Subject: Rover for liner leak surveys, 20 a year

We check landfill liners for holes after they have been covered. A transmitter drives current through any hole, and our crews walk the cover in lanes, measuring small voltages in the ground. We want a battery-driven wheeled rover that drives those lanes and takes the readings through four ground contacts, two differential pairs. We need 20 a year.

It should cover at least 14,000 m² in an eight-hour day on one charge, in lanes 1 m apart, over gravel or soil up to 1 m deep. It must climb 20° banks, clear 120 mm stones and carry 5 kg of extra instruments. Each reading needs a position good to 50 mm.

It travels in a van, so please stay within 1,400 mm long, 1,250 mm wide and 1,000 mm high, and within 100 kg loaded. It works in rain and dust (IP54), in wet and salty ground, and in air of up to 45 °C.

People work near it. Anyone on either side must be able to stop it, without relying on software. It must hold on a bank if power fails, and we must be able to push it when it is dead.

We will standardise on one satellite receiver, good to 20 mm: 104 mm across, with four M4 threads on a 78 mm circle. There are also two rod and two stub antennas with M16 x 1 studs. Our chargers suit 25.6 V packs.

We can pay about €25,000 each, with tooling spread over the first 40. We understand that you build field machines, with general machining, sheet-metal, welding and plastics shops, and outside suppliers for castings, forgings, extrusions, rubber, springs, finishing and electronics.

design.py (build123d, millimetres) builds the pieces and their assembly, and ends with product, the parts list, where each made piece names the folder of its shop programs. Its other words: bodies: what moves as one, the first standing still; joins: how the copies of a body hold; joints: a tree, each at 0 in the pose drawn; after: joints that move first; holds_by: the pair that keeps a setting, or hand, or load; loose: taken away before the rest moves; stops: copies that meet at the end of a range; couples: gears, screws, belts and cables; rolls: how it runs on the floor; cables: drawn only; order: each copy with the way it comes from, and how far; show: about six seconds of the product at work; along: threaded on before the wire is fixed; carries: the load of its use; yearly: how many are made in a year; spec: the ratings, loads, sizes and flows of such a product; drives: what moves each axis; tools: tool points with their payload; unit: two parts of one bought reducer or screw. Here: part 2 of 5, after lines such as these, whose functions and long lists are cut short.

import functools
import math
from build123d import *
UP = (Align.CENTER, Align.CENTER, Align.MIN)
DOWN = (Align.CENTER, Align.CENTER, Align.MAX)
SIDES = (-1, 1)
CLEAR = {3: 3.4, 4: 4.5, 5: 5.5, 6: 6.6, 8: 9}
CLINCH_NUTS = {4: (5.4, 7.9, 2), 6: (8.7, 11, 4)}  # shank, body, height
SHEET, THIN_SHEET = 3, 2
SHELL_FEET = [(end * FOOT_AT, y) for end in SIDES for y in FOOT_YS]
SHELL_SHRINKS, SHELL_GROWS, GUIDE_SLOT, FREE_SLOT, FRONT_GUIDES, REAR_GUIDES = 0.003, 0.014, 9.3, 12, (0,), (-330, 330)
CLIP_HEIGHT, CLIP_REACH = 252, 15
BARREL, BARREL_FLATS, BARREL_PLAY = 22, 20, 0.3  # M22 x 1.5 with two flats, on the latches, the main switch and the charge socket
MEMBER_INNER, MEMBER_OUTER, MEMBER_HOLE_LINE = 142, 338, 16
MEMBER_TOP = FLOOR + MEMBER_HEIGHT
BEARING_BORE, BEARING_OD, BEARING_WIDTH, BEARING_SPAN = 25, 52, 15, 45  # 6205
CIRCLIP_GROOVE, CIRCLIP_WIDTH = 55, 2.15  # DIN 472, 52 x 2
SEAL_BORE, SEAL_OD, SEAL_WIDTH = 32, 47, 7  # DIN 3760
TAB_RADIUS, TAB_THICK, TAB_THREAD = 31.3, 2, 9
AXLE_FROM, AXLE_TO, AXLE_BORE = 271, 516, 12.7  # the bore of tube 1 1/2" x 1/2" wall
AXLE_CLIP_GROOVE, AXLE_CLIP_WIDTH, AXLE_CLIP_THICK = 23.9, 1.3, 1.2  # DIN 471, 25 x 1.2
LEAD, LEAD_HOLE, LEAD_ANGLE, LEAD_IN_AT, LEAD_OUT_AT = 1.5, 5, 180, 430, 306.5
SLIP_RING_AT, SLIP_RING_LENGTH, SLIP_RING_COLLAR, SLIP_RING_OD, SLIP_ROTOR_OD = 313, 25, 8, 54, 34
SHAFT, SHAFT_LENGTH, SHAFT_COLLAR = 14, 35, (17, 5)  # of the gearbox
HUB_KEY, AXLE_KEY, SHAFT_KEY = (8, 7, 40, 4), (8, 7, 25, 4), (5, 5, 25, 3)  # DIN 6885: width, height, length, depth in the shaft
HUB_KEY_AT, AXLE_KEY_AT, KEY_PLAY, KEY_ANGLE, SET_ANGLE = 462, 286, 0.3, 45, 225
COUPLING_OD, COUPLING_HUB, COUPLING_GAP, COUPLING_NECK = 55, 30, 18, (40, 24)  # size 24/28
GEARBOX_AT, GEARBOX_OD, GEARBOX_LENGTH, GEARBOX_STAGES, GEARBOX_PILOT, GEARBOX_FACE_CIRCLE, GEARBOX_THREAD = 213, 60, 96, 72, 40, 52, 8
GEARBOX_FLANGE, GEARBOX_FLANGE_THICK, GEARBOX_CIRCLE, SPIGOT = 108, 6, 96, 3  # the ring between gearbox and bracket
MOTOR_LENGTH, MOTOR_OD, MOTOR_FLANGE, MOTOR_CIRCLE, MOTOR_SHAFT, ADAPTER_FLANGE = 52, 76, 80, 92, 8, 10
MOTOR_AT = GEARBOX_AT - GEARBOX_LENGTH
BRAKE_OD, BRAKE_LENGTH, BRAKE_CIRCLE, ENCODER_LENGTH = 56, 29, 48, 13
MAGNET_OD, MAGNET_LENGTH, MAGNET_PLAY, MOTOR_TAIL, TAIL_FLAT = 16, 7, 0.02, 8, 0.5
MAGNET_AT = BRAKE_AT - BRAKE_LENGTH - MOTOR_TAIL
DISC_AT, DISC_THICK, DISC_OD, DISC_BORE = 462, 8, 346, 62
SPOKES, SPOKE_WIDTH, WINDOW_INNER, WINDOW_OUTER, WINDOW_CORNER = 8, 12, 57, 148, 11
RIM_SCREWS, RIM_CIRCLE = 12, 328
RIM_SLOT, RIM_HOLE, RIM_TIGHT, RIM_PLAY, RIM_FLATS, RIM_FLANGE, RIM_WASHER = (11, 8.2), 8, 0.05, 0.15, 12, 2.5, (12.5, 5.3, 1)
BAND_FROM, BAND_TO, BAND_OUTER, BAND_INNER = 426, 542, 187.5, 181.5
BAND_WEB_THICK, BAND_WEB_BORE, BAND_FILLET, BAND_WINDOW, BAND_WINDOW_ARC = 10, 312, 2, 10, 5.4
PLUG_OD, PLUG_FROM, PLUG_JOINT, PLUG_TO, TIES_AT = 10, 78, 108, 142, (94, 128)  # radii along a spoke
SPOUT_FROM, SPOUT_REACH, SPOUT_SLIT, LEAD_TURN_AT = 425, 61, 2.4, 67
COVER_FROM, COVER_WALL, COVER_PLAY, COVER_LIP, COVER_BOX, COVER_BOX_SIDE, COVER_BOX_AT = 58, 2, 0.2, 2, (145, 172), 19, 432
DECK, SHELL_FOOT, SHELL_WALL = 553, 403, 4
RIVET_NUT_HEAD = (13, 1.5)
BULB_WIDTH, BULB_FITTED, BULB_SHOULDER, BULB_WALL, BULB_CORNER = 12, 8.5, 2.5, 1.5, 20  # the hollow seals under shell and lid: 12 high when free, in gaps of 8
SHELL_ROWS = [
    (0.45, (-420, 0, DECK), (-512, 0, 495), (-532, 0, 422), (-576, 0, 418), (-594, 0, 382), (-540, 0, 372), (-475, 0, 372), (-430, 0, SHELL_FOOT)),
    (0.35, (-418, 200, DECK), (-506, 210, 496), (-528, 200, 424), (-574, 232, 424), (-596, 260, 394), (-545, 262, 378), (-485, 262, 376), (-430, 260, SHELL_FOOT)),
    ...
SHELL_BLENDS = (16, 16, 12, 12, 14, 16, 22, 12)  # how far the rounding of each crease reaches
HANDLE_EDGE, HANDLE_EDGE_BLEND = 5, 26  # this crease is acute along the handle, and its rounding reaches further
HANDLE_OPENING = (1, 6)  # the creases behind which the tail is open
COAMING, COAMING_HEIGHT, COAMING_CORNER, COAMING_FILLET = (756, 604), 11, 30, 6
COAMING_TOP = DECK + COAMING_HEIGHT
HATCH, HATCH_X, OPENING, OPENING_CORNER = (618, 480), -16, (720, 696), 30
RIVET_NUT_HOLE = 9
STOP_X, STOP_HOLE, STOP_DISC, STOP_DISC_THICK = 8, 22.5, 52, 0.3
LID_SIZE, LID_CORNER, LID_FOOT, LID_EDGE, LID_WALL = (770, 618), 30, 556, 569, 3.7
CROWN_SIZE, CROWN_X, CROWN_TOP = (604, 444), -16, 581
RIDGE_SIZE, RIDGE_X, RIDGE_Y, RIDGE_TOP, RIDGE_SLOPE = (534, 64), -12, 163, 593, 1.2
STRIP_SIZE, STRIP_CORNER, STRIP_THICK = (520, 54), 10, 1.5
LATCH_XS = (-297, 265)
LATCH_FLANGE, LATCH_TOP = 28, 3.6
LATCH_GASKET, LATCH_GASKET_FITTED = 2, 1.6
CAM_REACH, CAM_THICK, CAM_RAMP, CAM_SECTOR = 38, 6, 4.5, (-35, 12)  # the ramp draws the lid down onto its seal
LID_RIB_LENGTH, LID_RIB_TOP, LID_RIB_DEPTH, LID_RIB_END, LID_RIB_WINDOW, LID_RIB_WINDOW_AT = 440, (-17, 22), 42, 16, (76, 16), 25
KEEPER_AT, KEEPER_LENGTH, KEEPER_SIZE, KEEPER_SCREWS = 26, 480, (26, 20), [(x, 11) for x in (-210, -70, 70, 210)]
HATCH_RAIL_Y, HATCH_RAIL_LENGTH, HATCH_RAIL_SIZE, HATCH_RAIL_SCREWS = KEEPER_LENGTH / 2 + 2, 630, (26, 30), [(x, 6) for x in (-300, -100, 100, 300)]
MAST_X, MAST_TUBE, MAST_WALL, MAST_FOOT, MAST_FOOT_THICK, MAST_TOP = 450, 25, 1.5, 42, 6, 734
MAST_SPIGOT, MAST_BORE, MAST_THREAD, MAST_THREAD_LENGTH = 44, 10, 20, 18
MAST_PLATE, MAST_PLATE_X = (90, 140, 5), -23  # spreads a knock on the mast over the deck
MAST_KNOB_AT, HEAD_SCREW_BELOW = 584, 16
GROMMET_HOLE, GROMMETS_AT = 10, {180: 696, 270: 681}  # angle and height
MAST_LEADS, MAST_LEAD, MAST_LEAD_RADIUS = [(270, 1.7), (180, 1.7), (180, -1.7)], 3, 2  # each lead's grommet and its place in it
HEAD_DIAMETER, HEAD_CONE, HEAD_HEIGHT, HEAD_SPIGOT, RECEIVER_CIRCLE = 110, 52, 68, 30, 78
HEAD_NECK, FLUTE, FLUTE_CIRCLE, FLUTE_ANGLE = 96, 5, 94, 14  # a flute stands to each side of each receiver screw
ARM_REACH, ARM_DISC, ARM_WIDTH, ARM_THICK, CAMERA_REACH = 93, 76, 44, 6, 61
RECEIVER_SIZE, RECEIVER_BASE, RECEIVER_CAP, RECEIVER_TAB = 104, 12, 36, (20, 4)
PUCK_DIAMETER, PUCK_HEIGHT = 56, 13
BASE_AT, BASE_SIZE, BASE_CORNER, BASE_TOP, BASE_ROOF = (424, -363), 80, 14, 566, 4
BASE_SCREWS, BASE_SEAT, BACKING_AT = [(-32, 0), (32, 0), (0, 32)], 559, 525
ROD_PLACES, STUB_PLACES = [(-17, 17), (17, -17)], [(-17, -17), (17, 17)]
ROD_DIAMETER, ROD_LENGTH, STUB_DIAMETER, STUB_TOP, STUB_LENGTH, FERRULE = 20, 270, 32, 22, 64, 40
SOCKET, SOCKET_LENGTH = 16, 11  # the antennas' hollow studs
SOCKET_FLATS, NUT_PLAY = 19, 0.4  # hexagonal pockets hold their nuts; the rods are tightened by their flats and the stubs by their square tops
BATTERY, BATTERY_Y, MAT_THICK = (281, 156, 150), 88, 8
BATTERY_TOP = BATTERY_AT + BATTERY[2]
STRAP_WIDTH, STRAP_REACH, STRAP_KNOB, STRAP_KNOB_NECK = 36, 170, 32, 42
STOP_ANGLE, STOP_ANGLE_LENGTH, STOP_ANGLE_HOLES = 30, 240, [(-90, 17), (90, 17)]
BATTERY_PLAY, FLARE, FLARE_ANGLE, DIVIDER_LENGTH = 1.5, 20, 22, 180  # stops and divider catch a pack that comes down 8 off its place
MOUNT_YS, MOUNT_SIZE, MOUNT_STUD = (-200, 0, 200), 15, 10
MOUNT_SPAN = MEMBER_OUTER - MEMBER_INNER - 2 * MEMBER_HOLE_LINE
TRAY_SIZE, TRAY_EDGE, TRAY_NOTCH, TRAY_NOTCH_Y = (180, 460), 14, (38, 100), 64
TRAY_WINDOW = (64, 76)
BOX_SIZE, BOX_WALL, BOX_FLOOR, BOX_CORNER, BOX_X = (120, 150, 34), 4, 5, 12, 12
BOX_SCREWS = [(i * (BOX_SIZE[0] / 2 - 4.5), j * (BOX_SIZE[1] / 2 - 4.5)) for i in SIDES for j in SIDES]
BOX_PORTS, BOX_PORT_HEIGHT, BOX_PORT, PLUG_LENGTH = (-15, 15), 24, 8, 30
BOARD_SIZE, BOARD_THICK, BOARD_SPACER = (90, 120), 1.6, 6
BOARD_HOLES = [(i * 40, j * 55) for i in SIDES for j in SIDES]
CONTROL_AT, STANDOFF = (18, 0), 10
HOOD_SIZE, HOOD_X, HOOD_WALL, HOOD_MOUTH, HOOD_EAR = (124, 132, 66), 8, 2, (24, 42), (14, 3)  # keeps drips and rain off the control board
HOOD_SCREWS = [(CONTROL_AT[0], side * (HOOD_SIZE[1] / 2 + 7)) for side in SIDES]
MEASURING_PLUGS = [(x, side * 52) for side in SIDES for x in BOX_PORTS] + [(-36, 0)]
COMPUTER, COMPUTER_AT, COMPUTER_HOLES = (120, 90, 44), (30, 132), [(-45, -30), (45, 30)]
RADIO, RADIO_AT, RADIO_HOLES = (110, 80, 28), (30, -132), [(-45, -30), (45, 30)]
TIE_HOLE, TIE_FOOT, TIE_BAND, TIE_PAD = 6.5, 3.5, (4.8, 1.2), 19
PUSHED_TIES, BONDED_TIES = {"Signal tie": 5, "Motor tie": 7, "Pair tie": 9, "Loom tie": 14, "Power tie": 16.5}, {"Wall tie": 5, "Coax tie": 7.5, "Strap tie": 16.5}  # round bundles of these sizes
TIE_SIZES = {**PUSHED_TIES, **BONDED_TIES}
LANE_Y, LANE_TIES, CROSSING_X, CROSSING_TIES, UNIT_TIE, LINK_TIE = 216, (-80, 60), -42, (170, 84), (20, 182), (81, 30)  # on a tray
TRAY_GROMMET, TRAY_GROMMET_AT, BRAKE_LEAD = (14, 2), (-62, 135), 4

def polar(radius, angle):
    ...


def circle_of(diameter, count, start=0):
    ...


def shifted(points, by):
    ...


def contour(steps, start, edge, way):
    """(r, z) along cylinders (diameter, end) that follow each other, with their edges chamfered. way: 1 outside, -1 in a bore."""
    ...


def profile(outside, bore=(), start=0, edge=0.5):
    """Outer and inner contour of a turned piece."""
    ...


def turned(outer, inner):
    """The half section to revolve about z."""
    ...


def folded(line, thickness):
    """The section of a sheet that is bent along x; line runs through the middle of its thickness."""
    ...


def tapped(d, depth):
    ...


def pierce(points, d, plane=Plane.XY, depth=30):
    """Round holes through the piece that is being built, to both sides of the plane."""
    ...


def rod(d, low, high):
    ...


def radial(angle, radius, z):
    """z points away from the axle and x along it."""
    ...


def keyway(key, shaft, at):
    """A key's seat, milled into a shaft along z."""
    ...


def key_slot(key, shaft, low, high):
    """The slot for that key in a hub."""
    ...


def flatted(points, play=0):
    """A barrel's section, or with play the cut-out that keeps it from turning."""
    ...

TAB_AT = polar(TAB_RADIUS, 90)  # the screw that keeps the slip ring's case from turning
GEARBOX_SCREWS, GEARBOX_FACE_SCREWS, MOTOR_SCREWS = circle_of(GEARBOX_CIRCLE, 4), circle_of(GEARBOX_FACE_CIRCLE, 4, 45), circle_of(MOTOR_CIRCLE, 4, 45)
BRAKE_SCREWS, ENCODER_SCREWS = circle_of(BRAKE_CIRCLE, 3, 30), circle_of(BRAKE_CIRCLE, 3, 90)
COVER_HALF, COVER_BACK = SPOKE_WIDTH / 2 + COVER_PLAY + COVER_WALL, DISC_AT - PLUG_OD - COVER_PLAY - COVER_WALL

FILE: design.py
def cover_room(wall):
    """The cover's body, or with a wall the room in it. x is the radius and z the station."""
    deep, back, past, (near, far) = SPOUT_FROM - COVER_PLAY - COVER_WALL + wall, COVER_BACK + wall, 5 * bool(wall), COVER_BOX
    slope = [(LEAD_TURN_AT + 5 - wall, deep), (PLUG_FROM + 2 - wall, back)]
    with BuildPart(mode=Mode.PRIVATE) as room:
        with BuildSketch(Plane.XZ):
            Polygon((COVER_FROM - past, deep), *slope, (near + 2 * COVER_WALL, back), (near + 2 * COVER_WALL, DISC_AT + past), (COVER_FROM - past, DISC_AT + past), align=None)
        extrude(amount=COVER_HALF - wall, both=True)
        with Locations((near + wall, wall - COVER_HALF, COVER_BOX_AT + wall)):
            Box(far - near - wall + past, COVER_HALF + COVER_BOX_SIDE - 2 * wall, DISC_AT - COVER_BOX_AT + past, align=Align.MIN)
    return room.part


def make_lead_cover():
    with BuildPart() as cover:
        add(cover_room(0))
        with Locations((sum(TIES_AT) / 2, 0, DISC_AT)):
            Box(TIES_AT[1] - TIES_AT[0] + 12, 2 * COVER_HALF, COVER_LIP, align=UP)  # lips beside the spoke
        add(cover_room(COVER_WALL), mode=Mode.SUBTRACT)
        with Locations((PLUG_FROM + 6, 0, COVER_BACK), (PLUG_TO - 4, 0, COVER_BACK)):  # two forks keep plug and socket in place
            Box(3, 2 * COVER_HALF, DISC_AT - COVER_BACK, align=UP)
        with Locations((PLUG_JOINT, 0, DISC_AT - PLUG_OD / 2 - 3)):
            Box(PLUG_TO - PLUG_FROM + 2, 6, PLUG_OD, align=UP, mode=Mode.SUBTRACT)
        web = DISC_AT - BAND_WEB_THICK - COVER_PLAY
        add(rod(2 * BAND_OUTER, web, DISC_AT) - rod(BAND_WEB_BORE - 4, web, DISC_AT), mode=Mode.SUBTRACT)
        with Locations((RIM_CIRCLE / 2, 0, web - RIM_FLANGE)):  # clears a rim insert's flange
            Box(RIM_FLATS, 2 * COVER_HALF, RIM_FLANGE, align=UP, mode=Mode.SUBTRACT)
    return cover.part


# ---------------------------------------------------------------- Shell and lid, in the rover's coordinates
@functools.cache
def skin(wall=0):
    """The shell's body, or with a wall the room in it: facets between SHELL_ROWS, with a blend along every crease."""
    rows = [(row[0], *(Vector(x, side * y, z) for x, y, z in row[1:])) for side, half in ((1, SHELL_ROWS), (-1, SHELL_ROWS[-2:0:-1])) for row in half]
    count, last, tail = len(rows), len(SHELL_BLENDS) + 1, len(SHELL_ROWS) - 1
    at = {(i, j): row[j] for i, row in enumerate(rows) for j in range(1, last)}
    for i, row in enumerate(rows):  # the flat deck and the flat underside
        at[i, 0], at[i, last] = (Vector(0.8 * p.X, 0.8 * p.Y, p.Z) for p in (row[1], row[-1]))
    facets = [[(i, j), ((i + 1) % count, j), ((i + 1) % count, j + 1), (i, j + 1)] for i in range(count) for j in range(last) if not (i in (tail - 1, tail) and j in HANDLE_OPENING)]
    front, back = ([(tail + step, j + down) for down in (0, 1) for step in (-1, 0, 1)[::1 - 2 * down]][::way] for j, way in zip(HANDLE_OPENING, (1, -1)))
    facets += [[front[k - 1], front[k], back[k], back[k - 1]] for k in range(6)]  # the walls of the handle's opening

    def share(a, b):
        """How much of the way from corner a to corner b is blended."""
        if a[1] == b[1]:
            return rows[a[0]][0]
        if a[1] == HANDLE_EDGE and abs(a[0] - tail) <= 2:
            return HANDLE_EDGE_BLEND / (at[b] - at[a]).length
        return min(SHELL_BLENDS[min(max(a[1], 1), last - 1) - 1] / (at[b] - at[a]).length, 0.42)

    def inward(a, b):
        """Where the crease's blend moves for each millimetre of wall."""
        one, two = after[a, b][1], before[a, b][1]
        return (one + two) * (0.25 - 1 / (one + two).length - 0.5 / (1 + one.dot(two)))

    def creased(*corners):
        return all(0 < j < last for _, j in corners)

    # What is left flat of each facet: its corners, with their normals
    after, before, turn = {}, {}, {}
    for facet in facets:
        for k in range(4):
            a, b, c, d = facet[k:] + facet[:k]
            u, v, warp = share(a, b), share(a, d), at[a] - at[b] + at[c] - at[d]
            normal = (at[b] - at[a] + warp * v).cross(at[d] - at[a] + warp * u).normalized()
            after[a, b] = before[a, d] = (at[a] + (at[b] - at[a]) * u + (at[d] - at[a]) * v + warp * u * v - normal * wall, normal)
            turn[a, b] = d
    ridge = {(a, b): at[a] + (at[b] - at[a]) * share(a, b) + inward(a, b) * wall for a, b in after if creased(a)}
    nets = [[[after[a, b][0], after[b, c][0]], [after[d, a][0], after[c, d][0]]] for a, b, c, d in facets if creased(a, c)]
    # The blends along the creases
    nets += [[[after[a, b][0], ridge[a, b], before[a, b][0]], [before[b, a][0], ridge[b, a], after[b, a][0]]] for a, b in ridge if a < b and creased(b)]
    # The corners where four blends meet, or five at the handle
    for a, b in dict(list(ridge)).items():
        fan = [b]
        while turn[a, fan[-1]] != b:
            fan.append(turn[a, fan[-1]])
        e, p = [ridge[a, n] for n in fan], [after[a, n][0] for n in fan]
        sunk = sum((after[a, n][1] - inward(a, n) * 2 for n in fan), Vector()) / len(fan)
        v = at[a] - (sunk.normalized() * (4 if len(fan) == 4 else 4.5) - sunk) * wall
        if len(fan) == 4:
            nets.append([[p[0], e[1], p[1]], [e[0], v, e[2]], [p[3], e[3], p[2]]])
        else:
            hub = [(p[k] + e[k] + e[k - 4] + v) / 4 for k in range(5)]
            nets += [[[p[k], (p[k] + e[k - 4]) / 2, (p[k] + e[k - 4] * 2 + p[k - 4]) / 4],
                      [(p[k] + e[k]) / 2, hub[k], (hub[k] + hub[k - 4]) / 2],
                      [(p[k] + e[k] * 2 + p[k - 1]) / 4, (hub[k] + hub[k - 1]) / 2, sum(hub, Vector()) / 5]] for k in range(5)]
    faces = [Face.make_bezier_surface(net) for net in nets]
    for j, flat in ((1, 0), (last - 1, last)):
        rim = []
        for i in range(count):
            a, b, middle = (i, j), ((i + 1) % count, j), (i, flat)
            ends = (before[a, b], after[b, a]) if flat == 0 else (after[a, b], before[b, a])
            rim += [Edge.make_bezier(after[a, middle][0], ridge[a, middle], before[a, middle][0]), Edge.make_line(ends[0][0], ends[1][0])]
        faces.append(Face(Wire(rim)))
    return Solid(Shell(faces))


def frustum(*levels):
    """A ruled loft through rounded rectangles (x, y, z, length, width, corner)."""
    with BuildPart(mode=Mode.PRIVATE) as body:
        for x, y, z, length, width, corner in levels:
            with BuildSketch(Plane((x, y, z))):
                RectangleRounded(length, width, corner)
        loft(ruled=True)
    return body.part


@functools.cache
def moulding(wall=0):
    """The skin with the coaming, a raised seat under the lid whose sides slope at 45 degrees."""
    levels = []
    for rise in (-2, COAMING_HEIGHT):
        inset = rise + wall * math.tan(math.radians(22.5))
        levels.append((0, 0, DECK + rise - wall, COAMING[0] - 2 * inset, COAMING[1] - 2 * inset, COAMING_CORNER - inset))
    body = skin(wall) + frustum(*levels)
    deck = next(face for face in body.faces() if face.inner_wires())
    return body.fillet(COAMING_FILLET + wall, deck.inner_wires()[0].edges())


def stop_plane(side):
    """The middle of the flank, where a stop button sits."""
    top, bottom = (Vector(STOP_X, side * y, z) for _, y, z in SHELL_ROWS[4][5:7])
    return Plane((top + bottom) / 2, (-side, 0, 0), Vector(-side, 0, 0).cross(top - bottom))


MAST_HOLE, COAX_HOLE, BASE_HOLE, BASE_PILOT = MAST_THREAD + 0.5, 10, 4.6, 3.3
ANTENNA_PLACES = ROD_PLACES + STUB_PLACES
DECK_HOLES = [([(MAST_X, 0)], MAST_HOLE), (shifted(ANTENNA_PLACES, BASE_AT), COAX_HOLE), (shifted(BASE_SCREWS, BASE_AT), BASE_HOLE)]
KEEPER_HOLES = [(latch + end * (KEEPER_AT + out), y) for latch, end in zip(LATCH_XS, SIDES) for y, out in KEEPER_SCREWS]
HATCH_RAIL_HOLES = [(HATCH_X + x, side * (HATCH_RAIL_Y + out)) for side in SIDES for x, out in HATCH_RAIL_SCREWS]


def make_shell():
    with BuildPart() as shell:
        add(moulding())
        add(moulding(SHELL_WALL), mode=Mode.SUBTRACT)
        with BuildSketch(Plane((HATCH_X, 0, DECK))):
            RectangleRounded(*HATCH, OPENING_CORNER)
        with BuildSketch(Plane.XY.offset(SHELL_FOOT - 5)):
            RectangleRounded(*OPENING, OPENING_CORNER)
        extrude(amount=COAMING_HEIGHT + 5, mode=Mode.SUBTRACT)
        holes = [pierce(points, d, Plane.XY.offset(DECK - 8), 16) for points, d in DECK_HOLES]
        holes += [pierce(KEEPER_HOLES + HATCH_RAIL_HOLES, CLEAR[4], Plane.XY.offset(COAMING_TOP), 8), pierce(SHELL_FEET, RIVET_NUT_HOLE, Plane.XY.offset(SHELL_FOOT), 8)]
        holes += [pierce([(0, 0)], STOP_HOLE, stop_plane(side), 8) for side in SIDES]
        add(holes, mode=Mode.SUBTRACT)
    return shell.part


@functools.cache
def lid_form(wall=0):
    """The lid's outside, or with a wall the tool that it is drawn over."""
    (length, width), taper, edge = LID_SIZE, 1.2, LID_EDGE - 0.88 * wall
    top, base = RIDGE_TOP - wall, CROWN_TOP - 8
    grow = [RIDGE_SLOPE * (RIDGE_TOP - z) - wall * math.hypot(1, RIDGE_SLOPE) for z in (base, top)]
    with BuildPart() as form:
        add(frustum((0, 0, LID_FOOT, length - 2 * wall, width - 2 * wall, LID_CORNER - wall),
                    (0, 0, edge, length - 2 * (wall + taper), width - 2 * (wall + taper), LID_CORNER - wall - taper),
                    (CROWN_X, 0, CROWN_TOP - wall, *CROWN_SIZE, 16)))
        fillet(form.edges().filter_by_position(Axis.Z, edge - 0.01, edge + 0.01).filter_by(lambda e: e.bounding_box().size.Z < 0.01), 8 - wall)
        for side in SIDES:
            add(frustum(*[(RIDGE_X, side * RIDGE_Y, z, RIDGE_SIZE[0] + 2 * g, RIDGE_SIZE[1] + 2 * g, 8 + g) for z, g in zip((base, top), grow)]))
        feet = form.faces().filter_by(Plane.XY).sort_by(SortBy.AREA)[-2].inner_wires()
        fillet([e for wire in feet for e in wire.edges()], 10 + wall)
        fillet(form.edges().group_by(Axis.Z)[-1], 10 - wall)
    return form.part


LATCH_PLACES, LATCH_HOLE = [(x, 0) for x in LATCH_XS], BARREL + 0.5


def make_lid():
    with BuildPart() as lid:
        add(lid_form())
        add(lid_form(LID_WALL), mode=Mode.SUBTRACT)
        add(pierce(LATCH_PLACES, LATCH_HOLE, Plane.XY.offset(CROWN_TOP)), mode=Mode.SUBTRACT)
    return lid.part


def make_lid_strip():
    with BuildPart() as strip:
        with BuildSketch():
            RectangleRounded(*STRIP_SIZE, STRIP_CORNER)
        extrude(amount=STRIP_THICK)
    return strip.part


LID_RIB_LINE = [(LID_RIB_TOP[0], THIN_SHEET / 2), (LID_RIB_TOP[1] - THIN_SHEET / 2, THIN_SHEET / 2), (LID_RIB_TOP[1] - THIN_SHEET / 2, LID_RIB_DEPTH)]
KEEPER_LINE, HATCH_RAIL_LINE = ([(0, THIN_SHEET / 2), (width - THIN_SHEET / 2, THIN_SHEET / 2), (width - THIN_SHEET / 2, depth)] for width, depth in (KEEPER_SIZE, HATCH_RAIL_SIZE))


def make_lid_rib():
    with BuildPart() as rib:
        extrude(folded(LID_RIB_LINE, THIN_SHEET), LID_RIB_LENGTH / 2, both=True)
        with BuildSketch(Plane.XZ):
            with Locations((0, LID_RIB_WINDOW_AT)):
                RectangleRounded(*LID_RIB_WINDOW, 3)  # the cam swings through it
            Polygon((LID_RIB_WINDOW[0], LID_RIB_DEPTH), (LID_RIB_LENGTH / 2, LID_RIB_END), (LID_RIB_LENGTH / 2, LID_RIB_DEPTH), align=None)
            mirror(about=Plane.YZ)
        extrude(amount=-LID_RIB_TOP[1], mode=Mode.SUBTRACT)
        extrude(Rot(0, 0, 90) * flatted([(0, 0)], BARREL_PLAY), THIN_SHEET, mode=Mode.SUBTRACT)
    return rib.part


def deck_angle(line, length, screws):
    """An angle that is screwed under the shell's deck."""
    with BuildPart() as angle:
        extrude(folded(line, THIN_SHEET), length / 2, both=True)
        with BuildSketch():
            for x, y in screws:
                with Locations((x * (1 + (SHELL_GROWS - SHELL_SHRINKS) / 2), y)):
                    SlotCenterToCenter((SHELL_GROWS + SHELL_SHRINKS) * abs(x), CLEAR[4])  # the shell may swell along it
        extrude(amount=THIN_SHEET, mode=Mode.SUBTRACT)
    return angle.part


def make_keeper():
    return deck_angle(KEEPER_LINE, KEEPER_LENGTH, KEEPER_SCREWS)


def make_hatch_rail():
    return deck_angle(HATCH_RAIL_LINE, HATCH_RAIL_LENGTH, HATCH_RAIL_SCREWS)


# ---------------------------------------------------------------- Mast and antenna base
MAST_INSIDE = MAST_TUBE - 2 * MAST_WALL
TUBE_AT = DECK + MAST_FOOT_THICK
TUBE_LENGTH = MAST_TOP - TUBE_AT

TUBE_HOLES = [(0, MAST_KNOB_AT - TUBE_AT, CLEAR[5]), (0, TUBE_LENGTH - HEAD_SCREW_BELOW, 3.2), *((angle, z - TUBE_AT, GROMMET_HOLE) for angle, z in GROMMETS_AT.items())]  # angle, height, diameter
FOOT_PROFILE = profile([(MAST_THREAD, -3), (17.6, 0), (MAST_FOOT, MAST_FOOT_THICK), (MAST_INSIDE - 0.3, MAST_SPIGOT)], [(MAST_BORE, MAST_SPIGOT)], -MAST_THREAD_LENGTH, 1)


def make_mast_foot():
    with BuildPart() as foot:
        revolve(turned(*FOOT_PROFILE), Axis.Z)
        add(pierce([(0, MAST_KNOB_AT - DECK)], 5, Plane.YZ.offset(10), 10), mode=Mode.SUBTRACT)
    return foot.part


def make_mast_plate():
    with BuildPart() as plate:
        with BuildSketch():
            with Locations((MAST_PLATE_X, 0)):
                RectangleRounded(*MAST_PLATE[:2], 12)
            Circle(MAST_HOLE / 2, mode=Mode.SUBTRACT)
        extrude(amount=MAST_PLATE[2])
    return plate.part


def make_mast_tube():
    with BuildPart() as tube:
        Cylinder(MAST_TUBE / 2, TUBE_LENGTH, align=UP)
        Cylinder(MAST_INSIDE / 2, TUBE_LENGTH, align=UP, mode=Mode.SUBTRACT)
        add([Rot(0, 0, angle) * pierce([(0, z)], d, Plane.YZ.offset(10), 10) for angle, z, d in TUBE_HOLES], mode=Mode.SUBTRACT)
    return tube.part


RECEIVER_SCREWS = circle_of(RECEIVER_CIRCLE, 4, 45)
PUCK_LEAD_AT, RECEIVER_LEAD_AT, RECEIVER_PLUG_AT = (-75, 14), (1.7, -37), 22


def make_mast_head():
    spigot, rim = MAST_INSIDE / 2 - 0.2, HEAD_DIAMETER / 2
    with BuildPart() as head:
        revolve(turned([(spigot - 1, -HEAD_SPIGOT), (spigot, 1 - HEAD_SPIGOT), (spigot, 0), (14, 0), (15, 4), (HEAD_NECK / 2, HEAD_CONE), (HEAD_NECK / 2 + 1, HEAD_HEIGHT - ARM_THICK - 3), (rim, HEAD_HEIGHT - ARM_THICK), (rim, HEAD_HEIGHT)],
                       [(0, -HEAD_SPIGOT), (0, 4), (6, 4), (30, 42), (30, HEAD_HEIGHT)]), Axis.Z)
        fillet(head.edges().filter_by(GeomType.CIRCLE).filter_by(lambda edge: edge.radius > rim - 0.1), 2)
        flutes = [p for side in SIDES for p in circle_of(FLUTE_CIRCLE, 4, 45 + side * FLUTE_ANGLE)]
        add(pierce(flutes, FLUTE, Plane.XY, HEAD_HEIGHT - ARM_THICK - 3), mode=Mode.SUBTRACT)
        with BuildSketch(Plane.XY.offset(HEAD_HEIGHT)):  # the forward arm
            with Locations((-ARM_REACH, 0)):
                Circle(ARM_DISC / 2)
                Rectangle(ARM_REACH - rim + 10, ARM_WIDTH, align=(Align.MIN, Align.CENTER))
        extrude(amount=-ARM_THICK)
        add(pierce(RECEIVER_SCREWS, 8.5, Plane.XY, HEAD_HEIGHT - 10), mode=Mode.SUBTRACT)
        add(pierce([*RECEIVER_SCREWS, (-CAMERA_REACH, 0), PUCK_LEAD_AT], CLEAR[4], Plane.XY.offset(HEAD_HEIGHT), 12), mode=Mode.SUBTRACT)
        add(pierce([RECEIVER_LEAD_AT], 8, Plane.XY, HEAD_HEIGHT), mode=Mode.SUBTRACT)
        add(pierce([(0, -HEAD_SCREW_BELOW)], 2.3, Plane.YZ), mode=Mode.SUBTRACT)
    return head.part


def make_antenna_base():
    top = Plane((*BASE_AT, BASE_TOP))
    with BuildPart() as base:
        with BuildSketch(top) as outline:
            Rectangle(BASE_SIZE, BASE_SIZE)
            chamfer(outline.vertices(), BASE_CORNER)
            fillet(outline.vertices(), 8)
        extrude(amount=-42)
        fillet(base.edges().group_by(Axis.Z)[-1], 2)
        with BuildSketch(top.offset(-BASE_ROOF)):
            with Locations(*ANTENNA_PLACES):
                RegularPolygon((SOCKET_FLATS + NUT_PLAY) / 2, 6, major_radius=False)
        extrude(amount=-40, mode=Mode.SUBTRACT)
        add(pierce(ANTENNA_PLACES, SOCKET + 0.4, top), mode=Mode.SUBTRACT)
        add([pierce(BASE_SCREWS, 9, top, BASE_TOP - BASE_SEAT), pierce(BASE_SCREWS, BASE_HOLE, top, 50)], mode=Mode.SUBTRACT)
        add(Pos(0, 0, 0.15) * skin(), mode=Mode.SUBTRACT)  # it beds on the shoulder, in sealant
    return base.part


def make_antenna_backing():
    under = Plane((*BASE_AT, BACKING_AT))
    with BuildPart() as backing:
        with BuildSketch(under):
            for x, y in BASE_SCREWS:
                SlotCenterPoint((x / 2, y / 2), (x, y), 14)
        extrude(amount=DECK - BACKING_AT)
        add(Pos(0, 0, -0.15) * skin(SHELL_WALL), mode=Mode.INTERSECT)  # it beds under the shoulder
        add(pierce(BASE_SCREWS, BASE_PILOT, under), mode=Mode.SUBTRACT)
    return backing.part


# ---------------------------------------------------------------- Batteries and electronics
STRAP_RISE = BATTERY_TOP - MEMBER_TOP + THIN_SHEET / 2  # it presses the pack into its mat
STRAP_LEG = MEMBER_INNER + THIN_SHEET
STRAP_LINE = [(-STRAP_REACH, THIN_SHEET / 2), (-STRAP_LEG, THIN_SHEET / 2), (-STRAP_LEG, STRAP_RISE), (STRAP_LEG, STRAP_RISE), (STRAP_LEG, THIN_SHEET / 2), (STRAP_REACH, THIN_SHEET / 2)]
ANGLE_LINE = [*shifted([polar(FLARE, 90 - FLARE_ANGLE), (0, 0)], (THIN_SHEET / 2, STOP_ANGLE)), (THIN_SHEET / 2, THIN_SHEET / 2), (STOP_ANGLE, THIN_SHEET / 2)]
DIVIDER_HALF = BATTERY_Y - BATTERY[1] / 2 - BATTERY_PLAY
DIVIDER_TIP = STOP_ANGLE + DIVIDER_HALF / math.tan(math.radians(FLARE_ANGLE))
DIVIDER_LINE = [(side * DIVIDER_LENGTH / 2, z) for side in SIDES for z in (SHEET / 2, DIVIDER_TIP)[::side]]
TRAY_HALF = (TRAY_SIZE[1] - THIN_SHEET) / 2
TRAY_LINE = [(-TRAY_HALF, TRAY_EDGE), (-TRAY_HALF, THIN_SHEET / 2), (TRAY_HALF, THIN_SHEET / 2), (TRAY_HALF, TRAY_EDGE)]
TRAY_MOUNTS = [(end * MOUNT_SPAN / 2, y) for end in SIDES for y in MOUNT_YS]
UNIT_SCREWS = shifted(COMPUTER_HOLES, COMPUTER_AT) + shifted(RADIO_HOLES, RADIO_AT)
TRAY_TIES = [LINK_TIE, *((x, side * y) for x, y in (UNIT_TIE, *((x, LANE_Y) for x in LANE_TIES), *((CROSSING_X, y) for y in CROSSING_TIES)) for side in SIDES)]
TRAY_GROMMETS = [(TRAY_GROMMET_AT[0], side * TRAY_GROMMET_AT[1]) for side in SIDES]


def make_battery_strap():
    with BuildPart() as strap:
        extrude(folded(STRAP_LINE, THIN_SHEET), STRAP_WIDTH / 2, both=True)
        add(pierce([(0, side * (MEMBER_INNER + MEMBER_HOLE_LINE)) for side in SIDES], CLEAR[6]), mode=Mode.SUBTRACT)
    return strap.part


def make_battery_stop():
    with BuildPart() as angle:
        extrude(folded(ANGLE_LINE, THIN_SHEET), STOP_ANGLE_LENGTH / 2, both=True)
        add(pierce(STOP_ANGLE_HOLES, CLINCH_NUTS[6][0]), mode=Mode.SUBTRACT)
    return angle.part


def make_battery_divider():
    """A strip on the floor between the packs, with a pointed horn at each end."""
    with BuildPart() as divider:
        extrude(folded(DIVIDER_LINE, SHEET), DIVIDER_HALF, both=True)
        with BuildSketch(Plane.XZ) as outline:
            Polygon((-DIVIDER_HALF, 0), (DIVIDER_HALF, 0), (DIVIDER_HALF, STOP_ANGLE), (0, DIVIDER_TIP), (-DIVIDER_HALF, STOP_ANGLE), align=None)
            fillet(outline.vertices().sort_by(Axis.Y)[-1], 1.5)
        extrude(amount=DIVIDER_LENGTH, both=True, mode=Mode.INTERSECT)
    return divider.part


def make_battery_mat():
    with BuildPart() as mat:
        with BuildSketch():
            RectangleRounded(BATTERY[0] - 10, BATTERY[1] - 10, 20)
            offset(amount=-10, mode=Mode.SUBTRACT)
        extrude(amount=MAT_THICK)
    return mat.part


def make_equipment_tray():
    """One tray for both ends: it has the holes of the shield box and those of the computer, radio and control board."""
    with BuildPart() as tray:
        extrude(folded(TRAY_LINE, THIN_SHEET), TRAY_SIZE[0] / 2, both=True)
        with BuildSketch():
            with Locations(*[(-TRAY_SIZE[0] / 2, side * TRAY_NOTCH_Y) for side in SIDES]):
                RectangleRounded(2 * TRAY_NOTCH[0], TRAY_NOTCH[1], 10)  # frees the straps' knobs and the brakes' levers
            with Locations(RADIO_AT, CONTROL_AT, COMPUTER_AT):
                RectangleRounded(*TRAY_WINDOW, 15)
        extrude(amount=THIN_SHEET, mode=Mode.SUBTRACT)
        for points, d in ((TRAY_MOUNTS + shifted(BOX_SCREWS, (BOX_X, 0)) + UNIT_SCREWS, CLEAR[4]), (shifted(BOARD_HOLES, CONTROL_AT), 4.2),
                          (HOOD_SCREWS, CLINCH_NUTS[4][0]), (TRAY_TIES, TIE_HOLE), (TRAY_GROMMETS, GROMMET_HOLE)):
            add(pierce(points, d), mode=Mode.SUBTRACT)
    return tray.part


# Sockets in the shield box's walls: two electrodes to each side, and one for supply and data
BOX_SOCKETS = [Plane((x, side * BOX_SIZE[1] / 2, BOX_PORT_HEIGHT), z_dir=(0, side, 0)) for x, y in MEASURING_PLUGS for side in [1 if y > 0 else -1]]
BOX_THREAD_DEPTH = 8


def make_shield_box():
    length, width, height = BOX_SIZE
    with BuildPart() as box:
        with BuildSketch():
            RectangleRounded(length, width, 3)
        extrude(amount=height)
        with BuildSketch(Plane.XY.offset(BOX_FLOOR)):
            RectangleRounded(length - 2 * BOX_WALL, width - 2 * BOX_WALL, BOX_CORNER)
        extrude(amount=height, mode=Mode.SUBTRACT)
        hole = tapped(4, BOX_THREAD_DEPTH)
        add([place * hole for x, y in BOX_SCREWS for place in (Pos(x, y, height), Pos(x, y, 0) * Rot(180, 0, 0))], mode=Mode.SUBTRACT)
        add([pierce(BOARD_HOLES, 3), *(pierce([(0, 0)], BOX_PORT, plane, BOX_WALL + 1) for plane in BOX_SOCKETS)], mode=Mode.SUBTRACT)
    return box.part


def make_shield_cover():
    with BuildPart() as cover:
        with BuildSketch():
            RectangleRounded(*BOX_SIZE[:2], 3)
        extrude(amount=THIN_SHEET)
        add(pierce(BOX_SCREWS, CLEAR[4]), mode=Mode.SUBTRACT)
    return cover.part


def make_board_hood():
    """Open below. The looms leave by a mouth in each side, so it lifts off them."""
    length, width, height = HOOD_SIZE
    with BuildPart() as hood:
        with Locations((HOOD_X, 0)):
            Box(*HOOD_SIZE, align=UP)
        fillet(hood.edges().group_by(Axis.Z)[-1] + hood.edges().filter_by(Axis.Z), 4)
        with BuildSketch():
            with Locations((CONTROL_AT[0], 0)):
                SlotCenterToCenter(2 * HOOD_SCREWS[1][1], HOOD_EAR[0], rotation=90)
        extrude(amount=HOOD_EAR[1])
        with BuildPart(mode=Mode.SUBTRACT) as room:
            with Locations((HOOD_X, 0)):
                Box(length - 2 * HOOD_WALL, width - 2 * HOOD_WALL, height - HOOD_WALL, align=UP)
            fillet(room.edges().group_by(Axis.Z)[-1] + room.edges().filter_by(Axis.Z), 4 - HOOD_WALL)
        with BuildSketch(Plane.XZ):
            with Locations((HOOD_X - (length - HOOD_MOUTH[0]) / 2 + HOOD_WALL, 0)):
                RectangleRounded(HOOD_MOUTH[0], 2 * HOOD_MOUTH[1], 8)
        extrude(amount=width, both=True, mode=Mode.SUBTRACT)
        add(pierce(HOOD_SCREWS, CLEAR[4]), mode=Mode.SUBTRACT)
    return hood.part


def bare_board():
    with BuildPart() as board:
        Box(*BOARD_SIZE, BOARD_THICK, align=UP)
        add(pierce(BOARD_HOLES, 3.2), mode=Mode.SUBTRACT)
    return board.part


def make_measuring_board():
    return bare_board()


def make_control_board():
    return bare_board()


# ---------------------------------------------------------------- Bought fasteners
def screw(d, length, head, height, key, crown):
    with BuildPart() as part:
        Cylinder(head / 2, height, align=UP)
        chamfer(part.edges().group_by(Axis.Z)[-1], crown)
        Cylinder(d / 2, length, align=DOWN)
        with BuildSketch(Plane.XY.offset(height)):
            RegularPolygon(key / 2, 6, major_radius=False)
        extrude(amount=-0.6 * height, mode=Mode.SUBTRACT)
    return part.part


def make_cap_screw(d, length):  # ISO 4762
    head, key = {3: (5.5, 2.5), 4: (7, 3), 5: (8.5, 4), 6: (10, 5), 8: (13, 6)}[d]
    return screw(d, length, head, d, key, d / 10)


def make_button_screw(d, length):  # ISO 7380
    head, key = {3: (5.7, 2), 4: (7.6, 2.5), 5: (9.5, 3), 6: (10.5, 4)}[d]
    return screw(d, length, head, 0.55 * d, key, 0.38 * d)


def make_set_screw(d, length):  # ISO 4026
    with BuildPart() as part:
        Cylinder(d / 2, length, align=DOWN)
        chamfer(part.edges().group_by(Axis.Z)[0], 0.15 * d)
        with BuildSketch():
            RegularPolygon(d / 4, 6, major_radius=False)
        extrude(amount=-0.5 * d, mode=Mode.SUBTRACT)
    return part.part


def make_tapping_screw(d, length):
    return screw(d, length, 1.9 * d, 0.75 * d, 0.6 * d, 0.3 * d)


def make_thumb_screw(d, length):  # DIN 464
    with BuildPart() as part:
        revolve(turned(*profile([(d, 0), (2 * d, 1.5 * d), (3.6 * d, 2.4 * d)], start=-length)), Axis.Z)
    return part.part


def make_ring(outer, bore, height):
    with BuildPart() as ring:
        Cylinder(outer / 2, height, align=UP)
        Cylinder(bore / 2, height, align=UP, mode=Mode.SUBTRACT)
    return ring.part


def make_nut(d, flats, height):
    with BuildPart() as nut:
        with BuildSketch():
            RegularPolygon(flats / 2, 6, major_radius=False)
            Circle(d / 2, mode=Mode.SUBTRACT)
        extrude(amount=height)
    return nut.part


def make_lock_nut(d):  # ISO 10511
    flats, hexagon, height = {4: (7, 3.2, 5), 6: (10, 5.2, 7)}[d]
    with BuildPart() as nut:
        add(make_nut(d, flats, hexagon))
        revolve(turned([(0.47 * flats, hexagon), (0.47 * flats, 0.9 * height), (0.4 * flats, height)], [(d / 2, hexagon), (d / 2, height)]), Axis.Z)
    return nut.part


def make_clinch_nut(d):
    shank, body, height = CLINCH_NUTS[d]
    with BuildPart() as nut:
        revolve(turned(*profile([(shank, 0), (body, height)], [(d, height)], -0.9, 0)), Axis.Z)
    return nut.part


def make_flange_nut():  # DIN 6926 M6
    with BuildPart() as nut:
        add(make_nut(6, 10, 7.3))
        revolve(turned([(7.1, 0), (7.1, 1.1), (4.9, 2.1)], [(3, 0), (3, 2.1)]), Axis.Z)
    return nut.part


def make_rivet_nut():
    with BuildPart() as nut:
        revolve(turned(*profile([(RIVET_NUT_HOLE, 0), RIVET_NUT_HEAD], start=-21, edge=0)), Axis.Z)
        add([rod(6, -19.5, -10), rod(7.2, -10, RIVET_NUT_HEAD[1])], mode=Mode.SUBTRACT)
    return nut.part


def make_strap_knob():
    with BuildPart() as knob:
        revolve(turned(*profile([(6, 0), (12, STRAP_KNOB_NECK), (STRAP_KNOB, STRAP_KNOB_NECK + 12)], start=-10, edge=0.8)), Axis.Z)
        add(pierce(circle_of(STRAP_KNOB + 3, 7), 9, Plane.XY.offset(STRAP_KNOB_NECK)), mode=Mode.SUBTRACT)
    return knob.part


def make_key(key):
    width, height, length, _ = key
    with BuildPart() as part:
        with BuildSketch():
            SlotOverall(length, width)
        extrude(amount=height)
    return part.part


def make_cable_clip():
    with BuildPart() as clip:
        with Locations((0, 2, 0)):
            Box(12, 20, 2, align=UP)
        with Locations((0, CLIP_REACH, 5)):
            Cylinder(5, 12, rotation=(0, 90, 0))
            Cylinder(3, 12, rotation=(0, 90, 0), mode=Mode.SUBTRACT)
        Cylinder(CLEAR[6] / 2, 10, mode=Mode.SUBTRACT)
    return clip.part


def make_harness_tie(name):
    """Drawn tight round a bundle that runs along x, on a bonded pad or on an arrow with two springy wings."""
    r, wing, barb = TIE_SIZES[name] / 2, TIE_HOLE / 2 - 0.05, -THIN_SHEET - 0.15
    with BuildPart() as tie:
        if name in BONDED_TIES:
            Box(TIE_PAD, TIE_PAD, 1.5, align=UP)
        else:
            revolve(turned([(1.5, -7), (wing + 0.5, barb - 0.5), (wing + 0.5, barb), (wing, barb), (wing, 0)], [(0.8, -7), (wing - 0.9, barb), (wing - 0.9, 0)]), Axis.Z)
            Box(3, 12, 20, mode=Mode.INTERSECT)
            Cylinder(5.5, 1.5, align=UP)
        Box(7, 6, TIE_FOOT, align=UP)
        with BuildSketch(Plane.YZ):
            with Locations((0, TIE_FOOT + r)):
                Circle(r + TIE_BAND[1])
                Circle(r, mode=Mode.SUBTRACT)
        extrude(amount=TIE_BAND[0] / 2, both=True)
    return tie.part


def make_tray_grommet():
    d, lip = TRAY_GROMMET
    with BuildPart() as grommet:
        revolve(turned(*profile([(d, 0), (GROMMET_HOLE, THIN_SHEET), (d, THIN_SHEET + lip)], [(BRAKE_LEAD, THIN_SHEET + lip)], -lip)), Axis.Z)
    return grommet.part


def make_bulb_seal(size):
    """A hollow D section on its back, pressed flat as it sits, joined into a ring."""
    with BuildPart() as seal:
        for inset, mode in ((0, Mode.ADD), (BULB_WALL, Mode.SUBTRACT)):
            half = BULB_WIDTH / 2 - inset
            with BuildPart(mode=mode) as ring:
                with BuildSketch(Plane.XY.offset(inset)):
                    for side, way in ((1, Mode.ADD), (-1, Mode.SUBTRACT)):
                        RectangleRounded(size[0] + 2 * side * half, size[1] + 2 * side * half, BULB_CORNER + side * half, mode=way)
                extrude(amount=BULB_FITTED - 2 * inset)
                fillet(ring.edges().group_by(Axis.Z)[-1], BULB_SHOULDER - inset)
    return seal.part


def make_rubber_mount():
    with BuildPart() as mount:
        Cylinder(MOUNT_SIZE / 2, MOUNT_SIZE, align=UP)
        add(rod(4, -MOUNT_STUD, MOUNT_SIZE + MOUNT_STUD))
    return mount.part


# ---------------------------------------------------------------- Bought drive parts; z runs outward along the axle
def make_seal():
    r, h = SEAL_BORE / 2, (SEAL_OD - SEAL_BORE) / 2
    section = [(0.93, 7), (1, 6.3), (1, 0.7), (0.93, 0), (0.72, 0), (0.72, 5), (0.25, 5), (0.28, 0.4), (0.19, 0.4), (0, 2), (0.15, 5.4), (0, 6.3), (0, 6.7), (0.18, 7)]
    with BuildPart() as seal:
        with BuildSketch(Plane.XZ):
            Polygon(*[(r + share * h, z) for share, z in section], align=None)
        revolve(axis=Axis.Z)
    return seal.part


def make_circlip():
    with BuildPart() as clip:
        add(make_ring(CIRCLIP_GROOVE, 47, 2))
        Box(12, CIRCLIP_GROOVE, 6, align=(Align.CENTER, Align.MAX, Align.CENTER), mode=Mode.SUBTRACT)
    return clip.part


def make_axle_clip():
    with BuildPart() as clip:
        add(make_ring(30, AXLE_CLIP_GROOVE, AXLE_CLIP_THICK))
        Box(3, 30, 6, align=(Align.CENTER, Align.MAX, Align.CENTER), mode=Mode.SUBTRACT)
    return clip.part


def make_lead_seal():
    with BuildPart() as seal:
        revolve(turned(*profile([(LEAD_HOLE + 0.6, 0)], [(LEAD, 0)], -9.5, 0.3)), Axis.Z)
    return seal.part


def make_lead_bush():
    with BuildPart() as bush:
        revolve(turned(*profile([(LEAD_HOLE + 0.3, 0)], [(3.6, 0)], -6.5, 0.2)), Axis.Z)
    return bush.part


def make_axle_plug():
    with BuildPart() as plug:
        revolve(turned(*profile([(AXLE_BORE + 1.3, 0)], start=-12, edge=1)), Axis.Z)
    return plug.part


def set_screw_hole(d, z, bore):
    return radial(SET_ANGLE, 0, z) * rod(d, bore / 2 - 1, COUPLING_OD)


SLIP_SET_AT = SLIP_RING_LENGTH + SLIP_RING_COLLAR / 2


def make_slip_ring_rotor():
    length = SLIP_RING_LENGTH + SLIP_RING_COLLAR
    with BuildPart() as rotor:
        revolve(turned(*profile([(SLIP_ROTOR_OD, SLIP_RING_LENGTH + 0.2), (SLIP_ROTOR_OD + 6, length)], [(BEARING_BORE, length)], edge=0)), Axis.Z)
        add(set_screw_hole(3, SLIP_SET_AT, BEARING_BORE), mode=Mode.SUBTRACT)
    return rotor.part


def make_slip_ring_stator():
    with BuildPart() as stator:
        add(make_ring(SLIP_RING_OD, SLIP_ROTOR_OD + 0.1, SLIP_RING_LENGTH))
        with Locations((0, TAB_RADIUS - 2, SLIP_RING_LENGTH)):
            Box(9, 10, TAB_THICK, align=DOWN)  # the torque tab
        add(pierce([TAB_AT], CLEAR[3], Plane.XY.offset(SLIP_RING_LENGTH)), mode=Mode.SUBTRACT)
    return stator.part


def jaws(count, start, low, high):
    with BuildPart(mode=Mode.PRIVATE) as teeth:
        with BuildSketch(Plane.XY.offset(low)):
            for k in range(count):
                middle = start + 360 * k / count
                Polygon(polar(14, middle - 14), polar(30, middle - 14), polar(30, middle + 14), polar(14, middle + 14), align=None)
            Circle(COUPLING_OD / 2, mode=Mode.INTERSECT)
        extrude(amount=high - low)
    return teeth.part


def make_coupling_hub(bore, key, neck=None):
    with BuildPart() as hub:
        add([make_ring(COUPLING_OD, bore, COUPLING_HUB), jaws(4, KEY_ANGLE + 22.5, COUPLING_HUB, COUPLING_HUB + COUPLING_GAP - 1)])
        if neck:
            add(make_ring(COUPLING_OD + 1, *neck), mode=Mode.SUBTRACT)
        add([key_slot(key, bore, 0, COUPLING_HUB), set_screw_hole(5, COUPLING_HUB / 2, bore)], mode=Mode.SUBTRACT)
    return hub.part


def make_coupling_spider():
    with BuildPart() as spider:
        add(make_ring(COUPLING_OD - 1, 18, COUPLING_GAP))
        add(jaws(8, KEY_ANGLE + 22.5, 0, COUPLING_GAP), mode=Mode.SUBTRACT)
    return spider.part


def square_flange(thickness, top):
    with BuildPart(mode=Mode.PRIVATE) as flange:
        with BuildSketch(Plane.XY.offset(top)):
            RectangleRounded(MOTOR_FLANGE, MOTOR_FLANGE, 7)
        extrude(amount=-thickness)
    return flange.part


def make_gearbox_case():
    with BuildPart() as case:
        revolve(turned(*profile([(GEARBOX_OD, 0), (GEARBOX_PILOT - 0.02, SPIGOT)], [(51, -12), (SHAFT_COLLAR[0] + 0.1, SPIGOT)], -GEARBOX_STAGES, 0.3)), Axis.Z)
        add(pierce(GEARBOX_FACE_SCREWS, 5, depth=GEARBOX_THREAD), mode=Mode.SUBTRACT)
    return case.part


def make_gearbox_adapter():
    with BuildPart() as adapter:
        add([rod(GEARBOX_OD, -GEARBOX_LENGTH, -GEARBOX_STAGES), square_flange(ADAPTER_FLANGE, ADAPTER_FLANGE - GEARBOX_LENGTH)])
        revolve(turned(contour([(50, 3 - GEARBOX_LENGTH), (36, -GEARBOX_STAGES - 3), (12.1, -GEARBOX_STAGES)], -GEARBOX_LENGTH, 0, -1), []), Axis.Z, mode=Mode.SUBTRACT)
        add(pierce(MOTOR_SCREWS, 5, Plane.XY.offset(-GEARBOX_LENGTH)), mode=Mode.SUBTRACT)
    return adapter.part


def make_gearbox_output():
    with BuildPart() as output:
        revolve(turned(*profile([(50, -12.2), SHAFT_COLLAR, (SHAFT - 0.02, SHAFT_LENGTH)], start=-36)), Axis.Z)
        add(keyway(SHAFT_KEY, SHAFT, (SHAFT_COLLAR[1] + SHAFT_LENGTH) / 2))  # its key comes fitted
    return output.part


def make_gearbox_sun():
    with BuildPart() as sun:
        revolve(turned(*profile([(20, -GEARBOX_STAGES - 3.5), (12, -36.5)], [(MOTOR_SHAFT, 1 - GEARBOX_STAGES), (2, -36.5)], 4 - GEARBOX_LENGTH, 0)), Axis.Z)
    return sun.part


MOTOR_LEAD_AT = (0, MOTOR_OD / 2 + 8, -MOTOR_LENGTH / 2)


def make_motor_stator():
    with BuildPart() as stator:
        revolve(turned(*profile([(MOTOR_OD, 0), (49.96, 2.5)], start=-MOTOR_LENGTH, edge=1)), Axis.Z)
        add(square_flange(7, 0))
        with Locations(MOTOR_LEAD_AT):
            Cylinder(7, 12, rotation=(90, 0, 0), align=UP)  # the lead's gland
        add([rod(41, 9 - MOTOR_LENGTH, -7), rod(MOTOR_SHAFT + 0.1, -MOTOR_LENGTH, 3)], mode=Mode.SUBTRACT)
        add([pierce(MOTOR_SCREWS, CLEAR[5], depth=7), pierce(BRAKE_SCREWS, 3, Plane.XY.offset(-MOTOR_LENGTH), 8)], mode=Mode.SUBTRACT)
    return stator.part


def make_motor_rotor():
    end = MAGNET_AT - MOTOR_AT
    with BuildPart() as rotor:
        revolve(turned(*profile([(MOTOR_SHAFT - MAGNET_PLAY, end + MOTOR_TAIL), (MOTOR_SHAFT, 9.2 - MOTOR_LENGTH), (40, -7.2), (MOTOR_SHAFT, 22)], start=end)), Axis.Z)
        with Locations((0, 0.2 - MOTOR_SHAFT / 2, -MOTOR_LENGTH - 5)):
            Box(2, 2, 8)  # the brake's key
        with Locations(radial(SET_ANGLE, MOTOR_SHAFT / 2 - TAIL_FLAT, end + MAGNET_LENGTH / 2)):
            Box(MAGNET_LENGTH, MOTOR_SHAFT, TAIL_FLAT, align=UP, mode=Mode.SUBTRACT)  # the flat for the magnet's set screw
    return rotor.part


def make_encoder_magnet():
    with BuildPart() as hub:
        revolve(turned(*profile([(MAGNET_OD, MAGNET_LENGTH)], [(MOTOR_SHAFT, MAGNET_LENGTH)], edge=0.3)), Axis.Z)
        add(set_screw_hole(3, MAGNET_LENGTH / 2, MOTOR_SHAFT), mode=Mode.SUBTRACT)
    return hub.part


ENCODER_LEAD_AT = (0, BRAKE_OD / 2 + 7, 4.5 - ENCODER_LENGTH)


def make_encoder_case():
    with BuildPart() as case:
        Cylinder(BRAKE_OD / 2, ENCODER_LENGTH, align=DOWN)
        with Locations(ENCODER_LEAD_AT):
            Box(16, 9, 8, align=(Align.CENTER, Align.MAX, Align.CENTER))  # its socket
        add([rod(18, -9, 0), pierce(ENCODER_SCREWS, 3.2), pierce(ENCODER_SCREWS, 6.2, Plane.XY.offset(-ENCODER_LENGTH), 3)], mode=Mode.SUBTRACT)
        add(pierce(BRAKE_SCREWS, 6.2, depth=3.5), mode=Mode.SUBTRACT)  # over the heads of the brake's screws
    return case.part


TERMINAL_THICK, TERMINAL_REACH, TERMINAL_TOP = 0.75, 7, 13


def make_ring_terminal():
    with BuildPart() as terminal:
        with BuildSketch():
            Circle(4)
            Rectangle(TERMINAL_REACH, 3.3, align=(Align.MIN, Align.CENTER))
            Circle(4.3 / 2, mode=Mode.SUBTRACT)
        extrude(amount=TERMINAL_THICK)
        with Locations((TERMINAL_REACH, 0)):
            Box(TERMINAL_THICK, 3.3, 5, align=(Align.MAX, Align.CENTER, Align.MIN))
        with Locations((TERMINAL_REACH, 0, TERMINAL_TOP)):
            Cylinder(2.15, 9, align=DOWN)
    return terminal.part


def make_wheel_plug():
    with BuildPart() as plug:
        revolve(turned(*profile([(6, PLUG_FROM + 8), (PLUG_OD, PLUG_JOINT), (8, PLUG_JOINT + 6)], start=PLUG_FROM)), Axis.Z)
    return plug.part


def make_wheel_socket():
    with BuildPart() as socket:
        revolve(turned(*profile([(PLUG_OD, PLUG_TO - 6), (6, PLUG_TO)], start=PLUG_JOINT)), Axis.Z)
        add(rod(8, PLUG_JOINT, PLUG_JOINT + 7), mode=Mode.SUBTRACT)
    return socket.part


def make_cable_tie():
    """Round the lead's cover and the spoke in front of it. x is the station."""
    half = [(COVER_BACK, COVER_HALF), (DISC_AT + COVER_LIP, COVER_HALF), (DISC_AT + DISC_THICK, SPOKE_WIDTH / 2)]
    with BuildPart() as tie:
        with BuildSketch() as bundle:
            Polygon(*[(x, -y) for x, y in half], *half[::-1], align=None)
            inside = bundle.face()
            offset(amount=1.2)
            add(inside, mode=Mode.SUBTRACT)
        extrude(amount=1.8, both=True)
        with Locations((COVER_BACK - 0.5, 0)):
            Box(4.5, 6, 6, align=(Align.MAX, Align.CENTER, Align.CENTER))
    return tie.part


# ---------------------------------------------------------------- Bought fittings on shell and lid
CAM_DEPTH = CROWN_TOP - (COAMING_TOP - SHELL_WALL - THIN_SHEET)


def quarter_stop(z):
    """The quarter of a barrel in which its spindle's peg turns, and that peg."""
    return Pos(-1.5, -1.5, z) * Solid.make_box(15, 15, 4), Pos(0, -1.5, z + 0.3) * Solid.make_box(9.5, 3, 3.4)


def make_latch_housing():
    with BuildPart() as housing:
        extrude(Pos(0, 0, LATCH_GASKET_FITTED) * flatted([(0, 0)]), 1 - CAM_DEPTH - LATCH_GASKET_FITTED)
        revolve(turned(*profile([(LATCH_FLANGE, LATCH_TOP)], start=LATCH_GASKET_FITTED, edge=0.3)), Axis.Z)
        add([pierce([(0, 0)], 12.1), quarter_stop(1 - CAM_DEPTH)[0]], mode=Mode.SUBTRACT)
    return housing.part


def make_latch_gasket():
    with BuildPart() as gasket:
        Cylinder(LATCH_FLANGE / 2, LATCH_GASKET, align=UP)
        extrude(flatted([(0, 0)]), LATCH_GASKET, mode=Mode.SUBTRACT)
    return gasket.part

def make_latch_spindle():
    with BuildPart() as spindle:
        revolve(turned(*profile([(12, LATCH_TOP), (20, 7)], start=-CAM_DEPTH, edge=1)), Axis.Z)
        add(quarter_stop(1 - CAM_DEPTH)[1])
        with Locations((0, 0, -CAM_DEPTH)):
            Box(7, 7, CAM_THICK, align=DOWN)
        with Locations(Pos(-7, 0, 11.5) * Rot(0, 27, 0)):
            Torus(13, 2.2)  # the pull ring
    return spindle.part


def make_latch_cam():
    lead = polar(CAM_REACH, CAM_SECTOR[0])[1]
    with BuildPart() as cam:
        with BuildSketch():
            Polygon((0, 8), (0, -8), polar(CAM_REACH, CAM_SECTOR[0]), (2 * CAM_REACH, 0), polar(CAM_REACH, CAM_SECTOR[1]), align=None)
            Circle(CAM_REACH, mode=Mode.INTERSECT)
            Circle(9)
            Rectangle(7, 7, mode=Mode.SUBTRACT)
        extrude(amount=-CAM_THICK)
        with BuildSketch(Plane.YZ.offset(12)):
            Polygon((-3, 0), (1.2 * lead, 0), (1.2 * lead, -1.2 * CAM_RAMP), align=None)
        extrude(amount=CAM_REACH, mode=Mode.SUBTRACT)
    return cam.part


def receiver_outline(size):
    with BuildSketch(mode=Mode.PRIVATE) as outline:
        RegularPolygon(size / 2, 6, major_radius=False)
        fillet(outline.vertices(), 0.33 * size)
    return outline.sketch


def receiver_tabs():
    """The base's edge rises into the cap in the middle of each side."""
    width, height = RECEIVER_TAB
    with BuildPart(mode=Mode.PRIVATE) as tabs:
        for angle in range(30, 360, 60):
            with BuildSketch(Plane((*polar(RECEIVER_SIZE / 2, angle), 0), (*polar(1, angle + 90), 0), (*polar(1, angle), 0))):
                Trapezoid(width, height, 45, align=(Align.CENTER, Align.MIN))
            extrude(amount=-3)
    return tabs.part


def make_receiver_base():
    with BuildPart() as base:
        extrude(receiver_outline(RECEIVER_SIZE), RECEIVER_BASE)
        add(Pos(0, 0, RECEIVER_BASE) * receiver_tabs())
        add([pierce(RECEIVER_SCREWS, 4, depth=8), pierce([RECEIVER_LEAD_AT], 6, depth=6)], mode=Mode.SUBTRACT)
    return base.part


def make_receiver_cap():
    with BuildPart() as cap:
        loft([receiver_outline(RECEIVER_SIZE - 2), Pos(0, 0, RECEIVER_CAP) * receiver_outline(RECEIVER_SIZE - 12)])
        fillet(cap.edges().group_by(Axis.Z)[-1], 5)
        add(receiver_tabs(), mode=Mode.SUBTRACT)
    return cap.part


def make_receiver_plug():
    """It reaches up through the mast's head to the receiver."""
    with BuildPart() as plug:
        revolve(turned(*profile([(7.6, HEAD_HEIGHT - RECEIVER_PLUG_AT), (6, HEAD_HEIGHT - RECEIVER_PLUG_AT + 5)])), Axis.Z)
    return plug.part


def make_puck_antenna():
    with BuildPart() as puck:
        Cylinder(PUCK_DIAMETER / 2, PUCK_HEIGHT, align=UP)
        fillet(puck.edges().group_by(Axis.Z)[-1], 6)
    return puck.part


CAMERA_BODY = Pos(-6, 0, -21) * Rot(0, -35, 0)


def make_camera():
    with BuildPart() as camera:
        Cylinder(6, 14, align=DOWN)  # its swivel foot
        with Locations(CAMERA_BODY):
            Box(20, 22, 22)
            with Locations((-10, 0)):
                Cylinder(7, 8, rotation=(0, 90, 0))
        add(rod(4, -8, 0), mode=Mode.SUBTRACT)
    return camera.part


def make_grommet():
    """As it lies in the mast's round wall."""
    with BuildPart() as grommet:
        for d, outside, inside in ((GROMMET_HOLE + 4, MAST_TUBE + 4, MAST_TUBE), (GROMMET_HOLE, MAST_TUBE, MAST_INSIDE), (GROMMET_HOLE + 4, MAST_INSIDE, MAST_INSIDE - 4)):
            add((rod(outside, -d, d) - rod(inside, -d, d)) & pierce([(0, 0)], d, Plane.YZ.offset(10), 10))
        add(pierce([(0, 0)], 7, Plane.YZ), mode=Mode.SUBTRACT)
    return grommet.part


def make_cable_seal():
    with BuildPart() as seal:
        revolve(turned(*profile([(MAST_BORE + 1, 0), (MAST_BORE + 4, 2)], start=-10)), Axis.Z)
        add([Rot(0, 0, angle) * pierce([(MAST_LEAD_RADIUS, offset)], MAST_LEAD) for angle, offset in MAST_LEADS], mode=Mode.SUBTRACT)
    return seal.part


def make_rod_antenna():
    with BuildPart() as antenna:
        revolve(turned(*profile([(SOCKET - 0.1, FERRULE), (ROD_DIAMETER, ROD_LENGTH - 6), (ROD_DIAMETER + 2, ROD_LENGTH)], start=FERRULE - 15, edge=0.8)), Axis.Z)
    return antenna.part


def make_rod_ferrule():
    with BuildPart() as ferrule:
        revolve(turned(*profile([(SOCKET, 0), (ROD_DIAMETER + 1, 14), (ROD_DIAMETER - 2, 18), (ROD_DIAMETER + 1, FERRULE)], start=-SOCKET_LENGTH)), Axis.Z)
        add(rod(SOCKET, FERRULE - 16, FERRULE), mode=Mode.SUBTRACT)
        with Locations(*[(side * (SOCKET_FLATS / 2 + 1), 0, 3) for side in SIDES]):
            Box(2, ROD_DIAMETER, 12, align=UP, mode=Mode.SUBTRACT)
    return ferrule.part
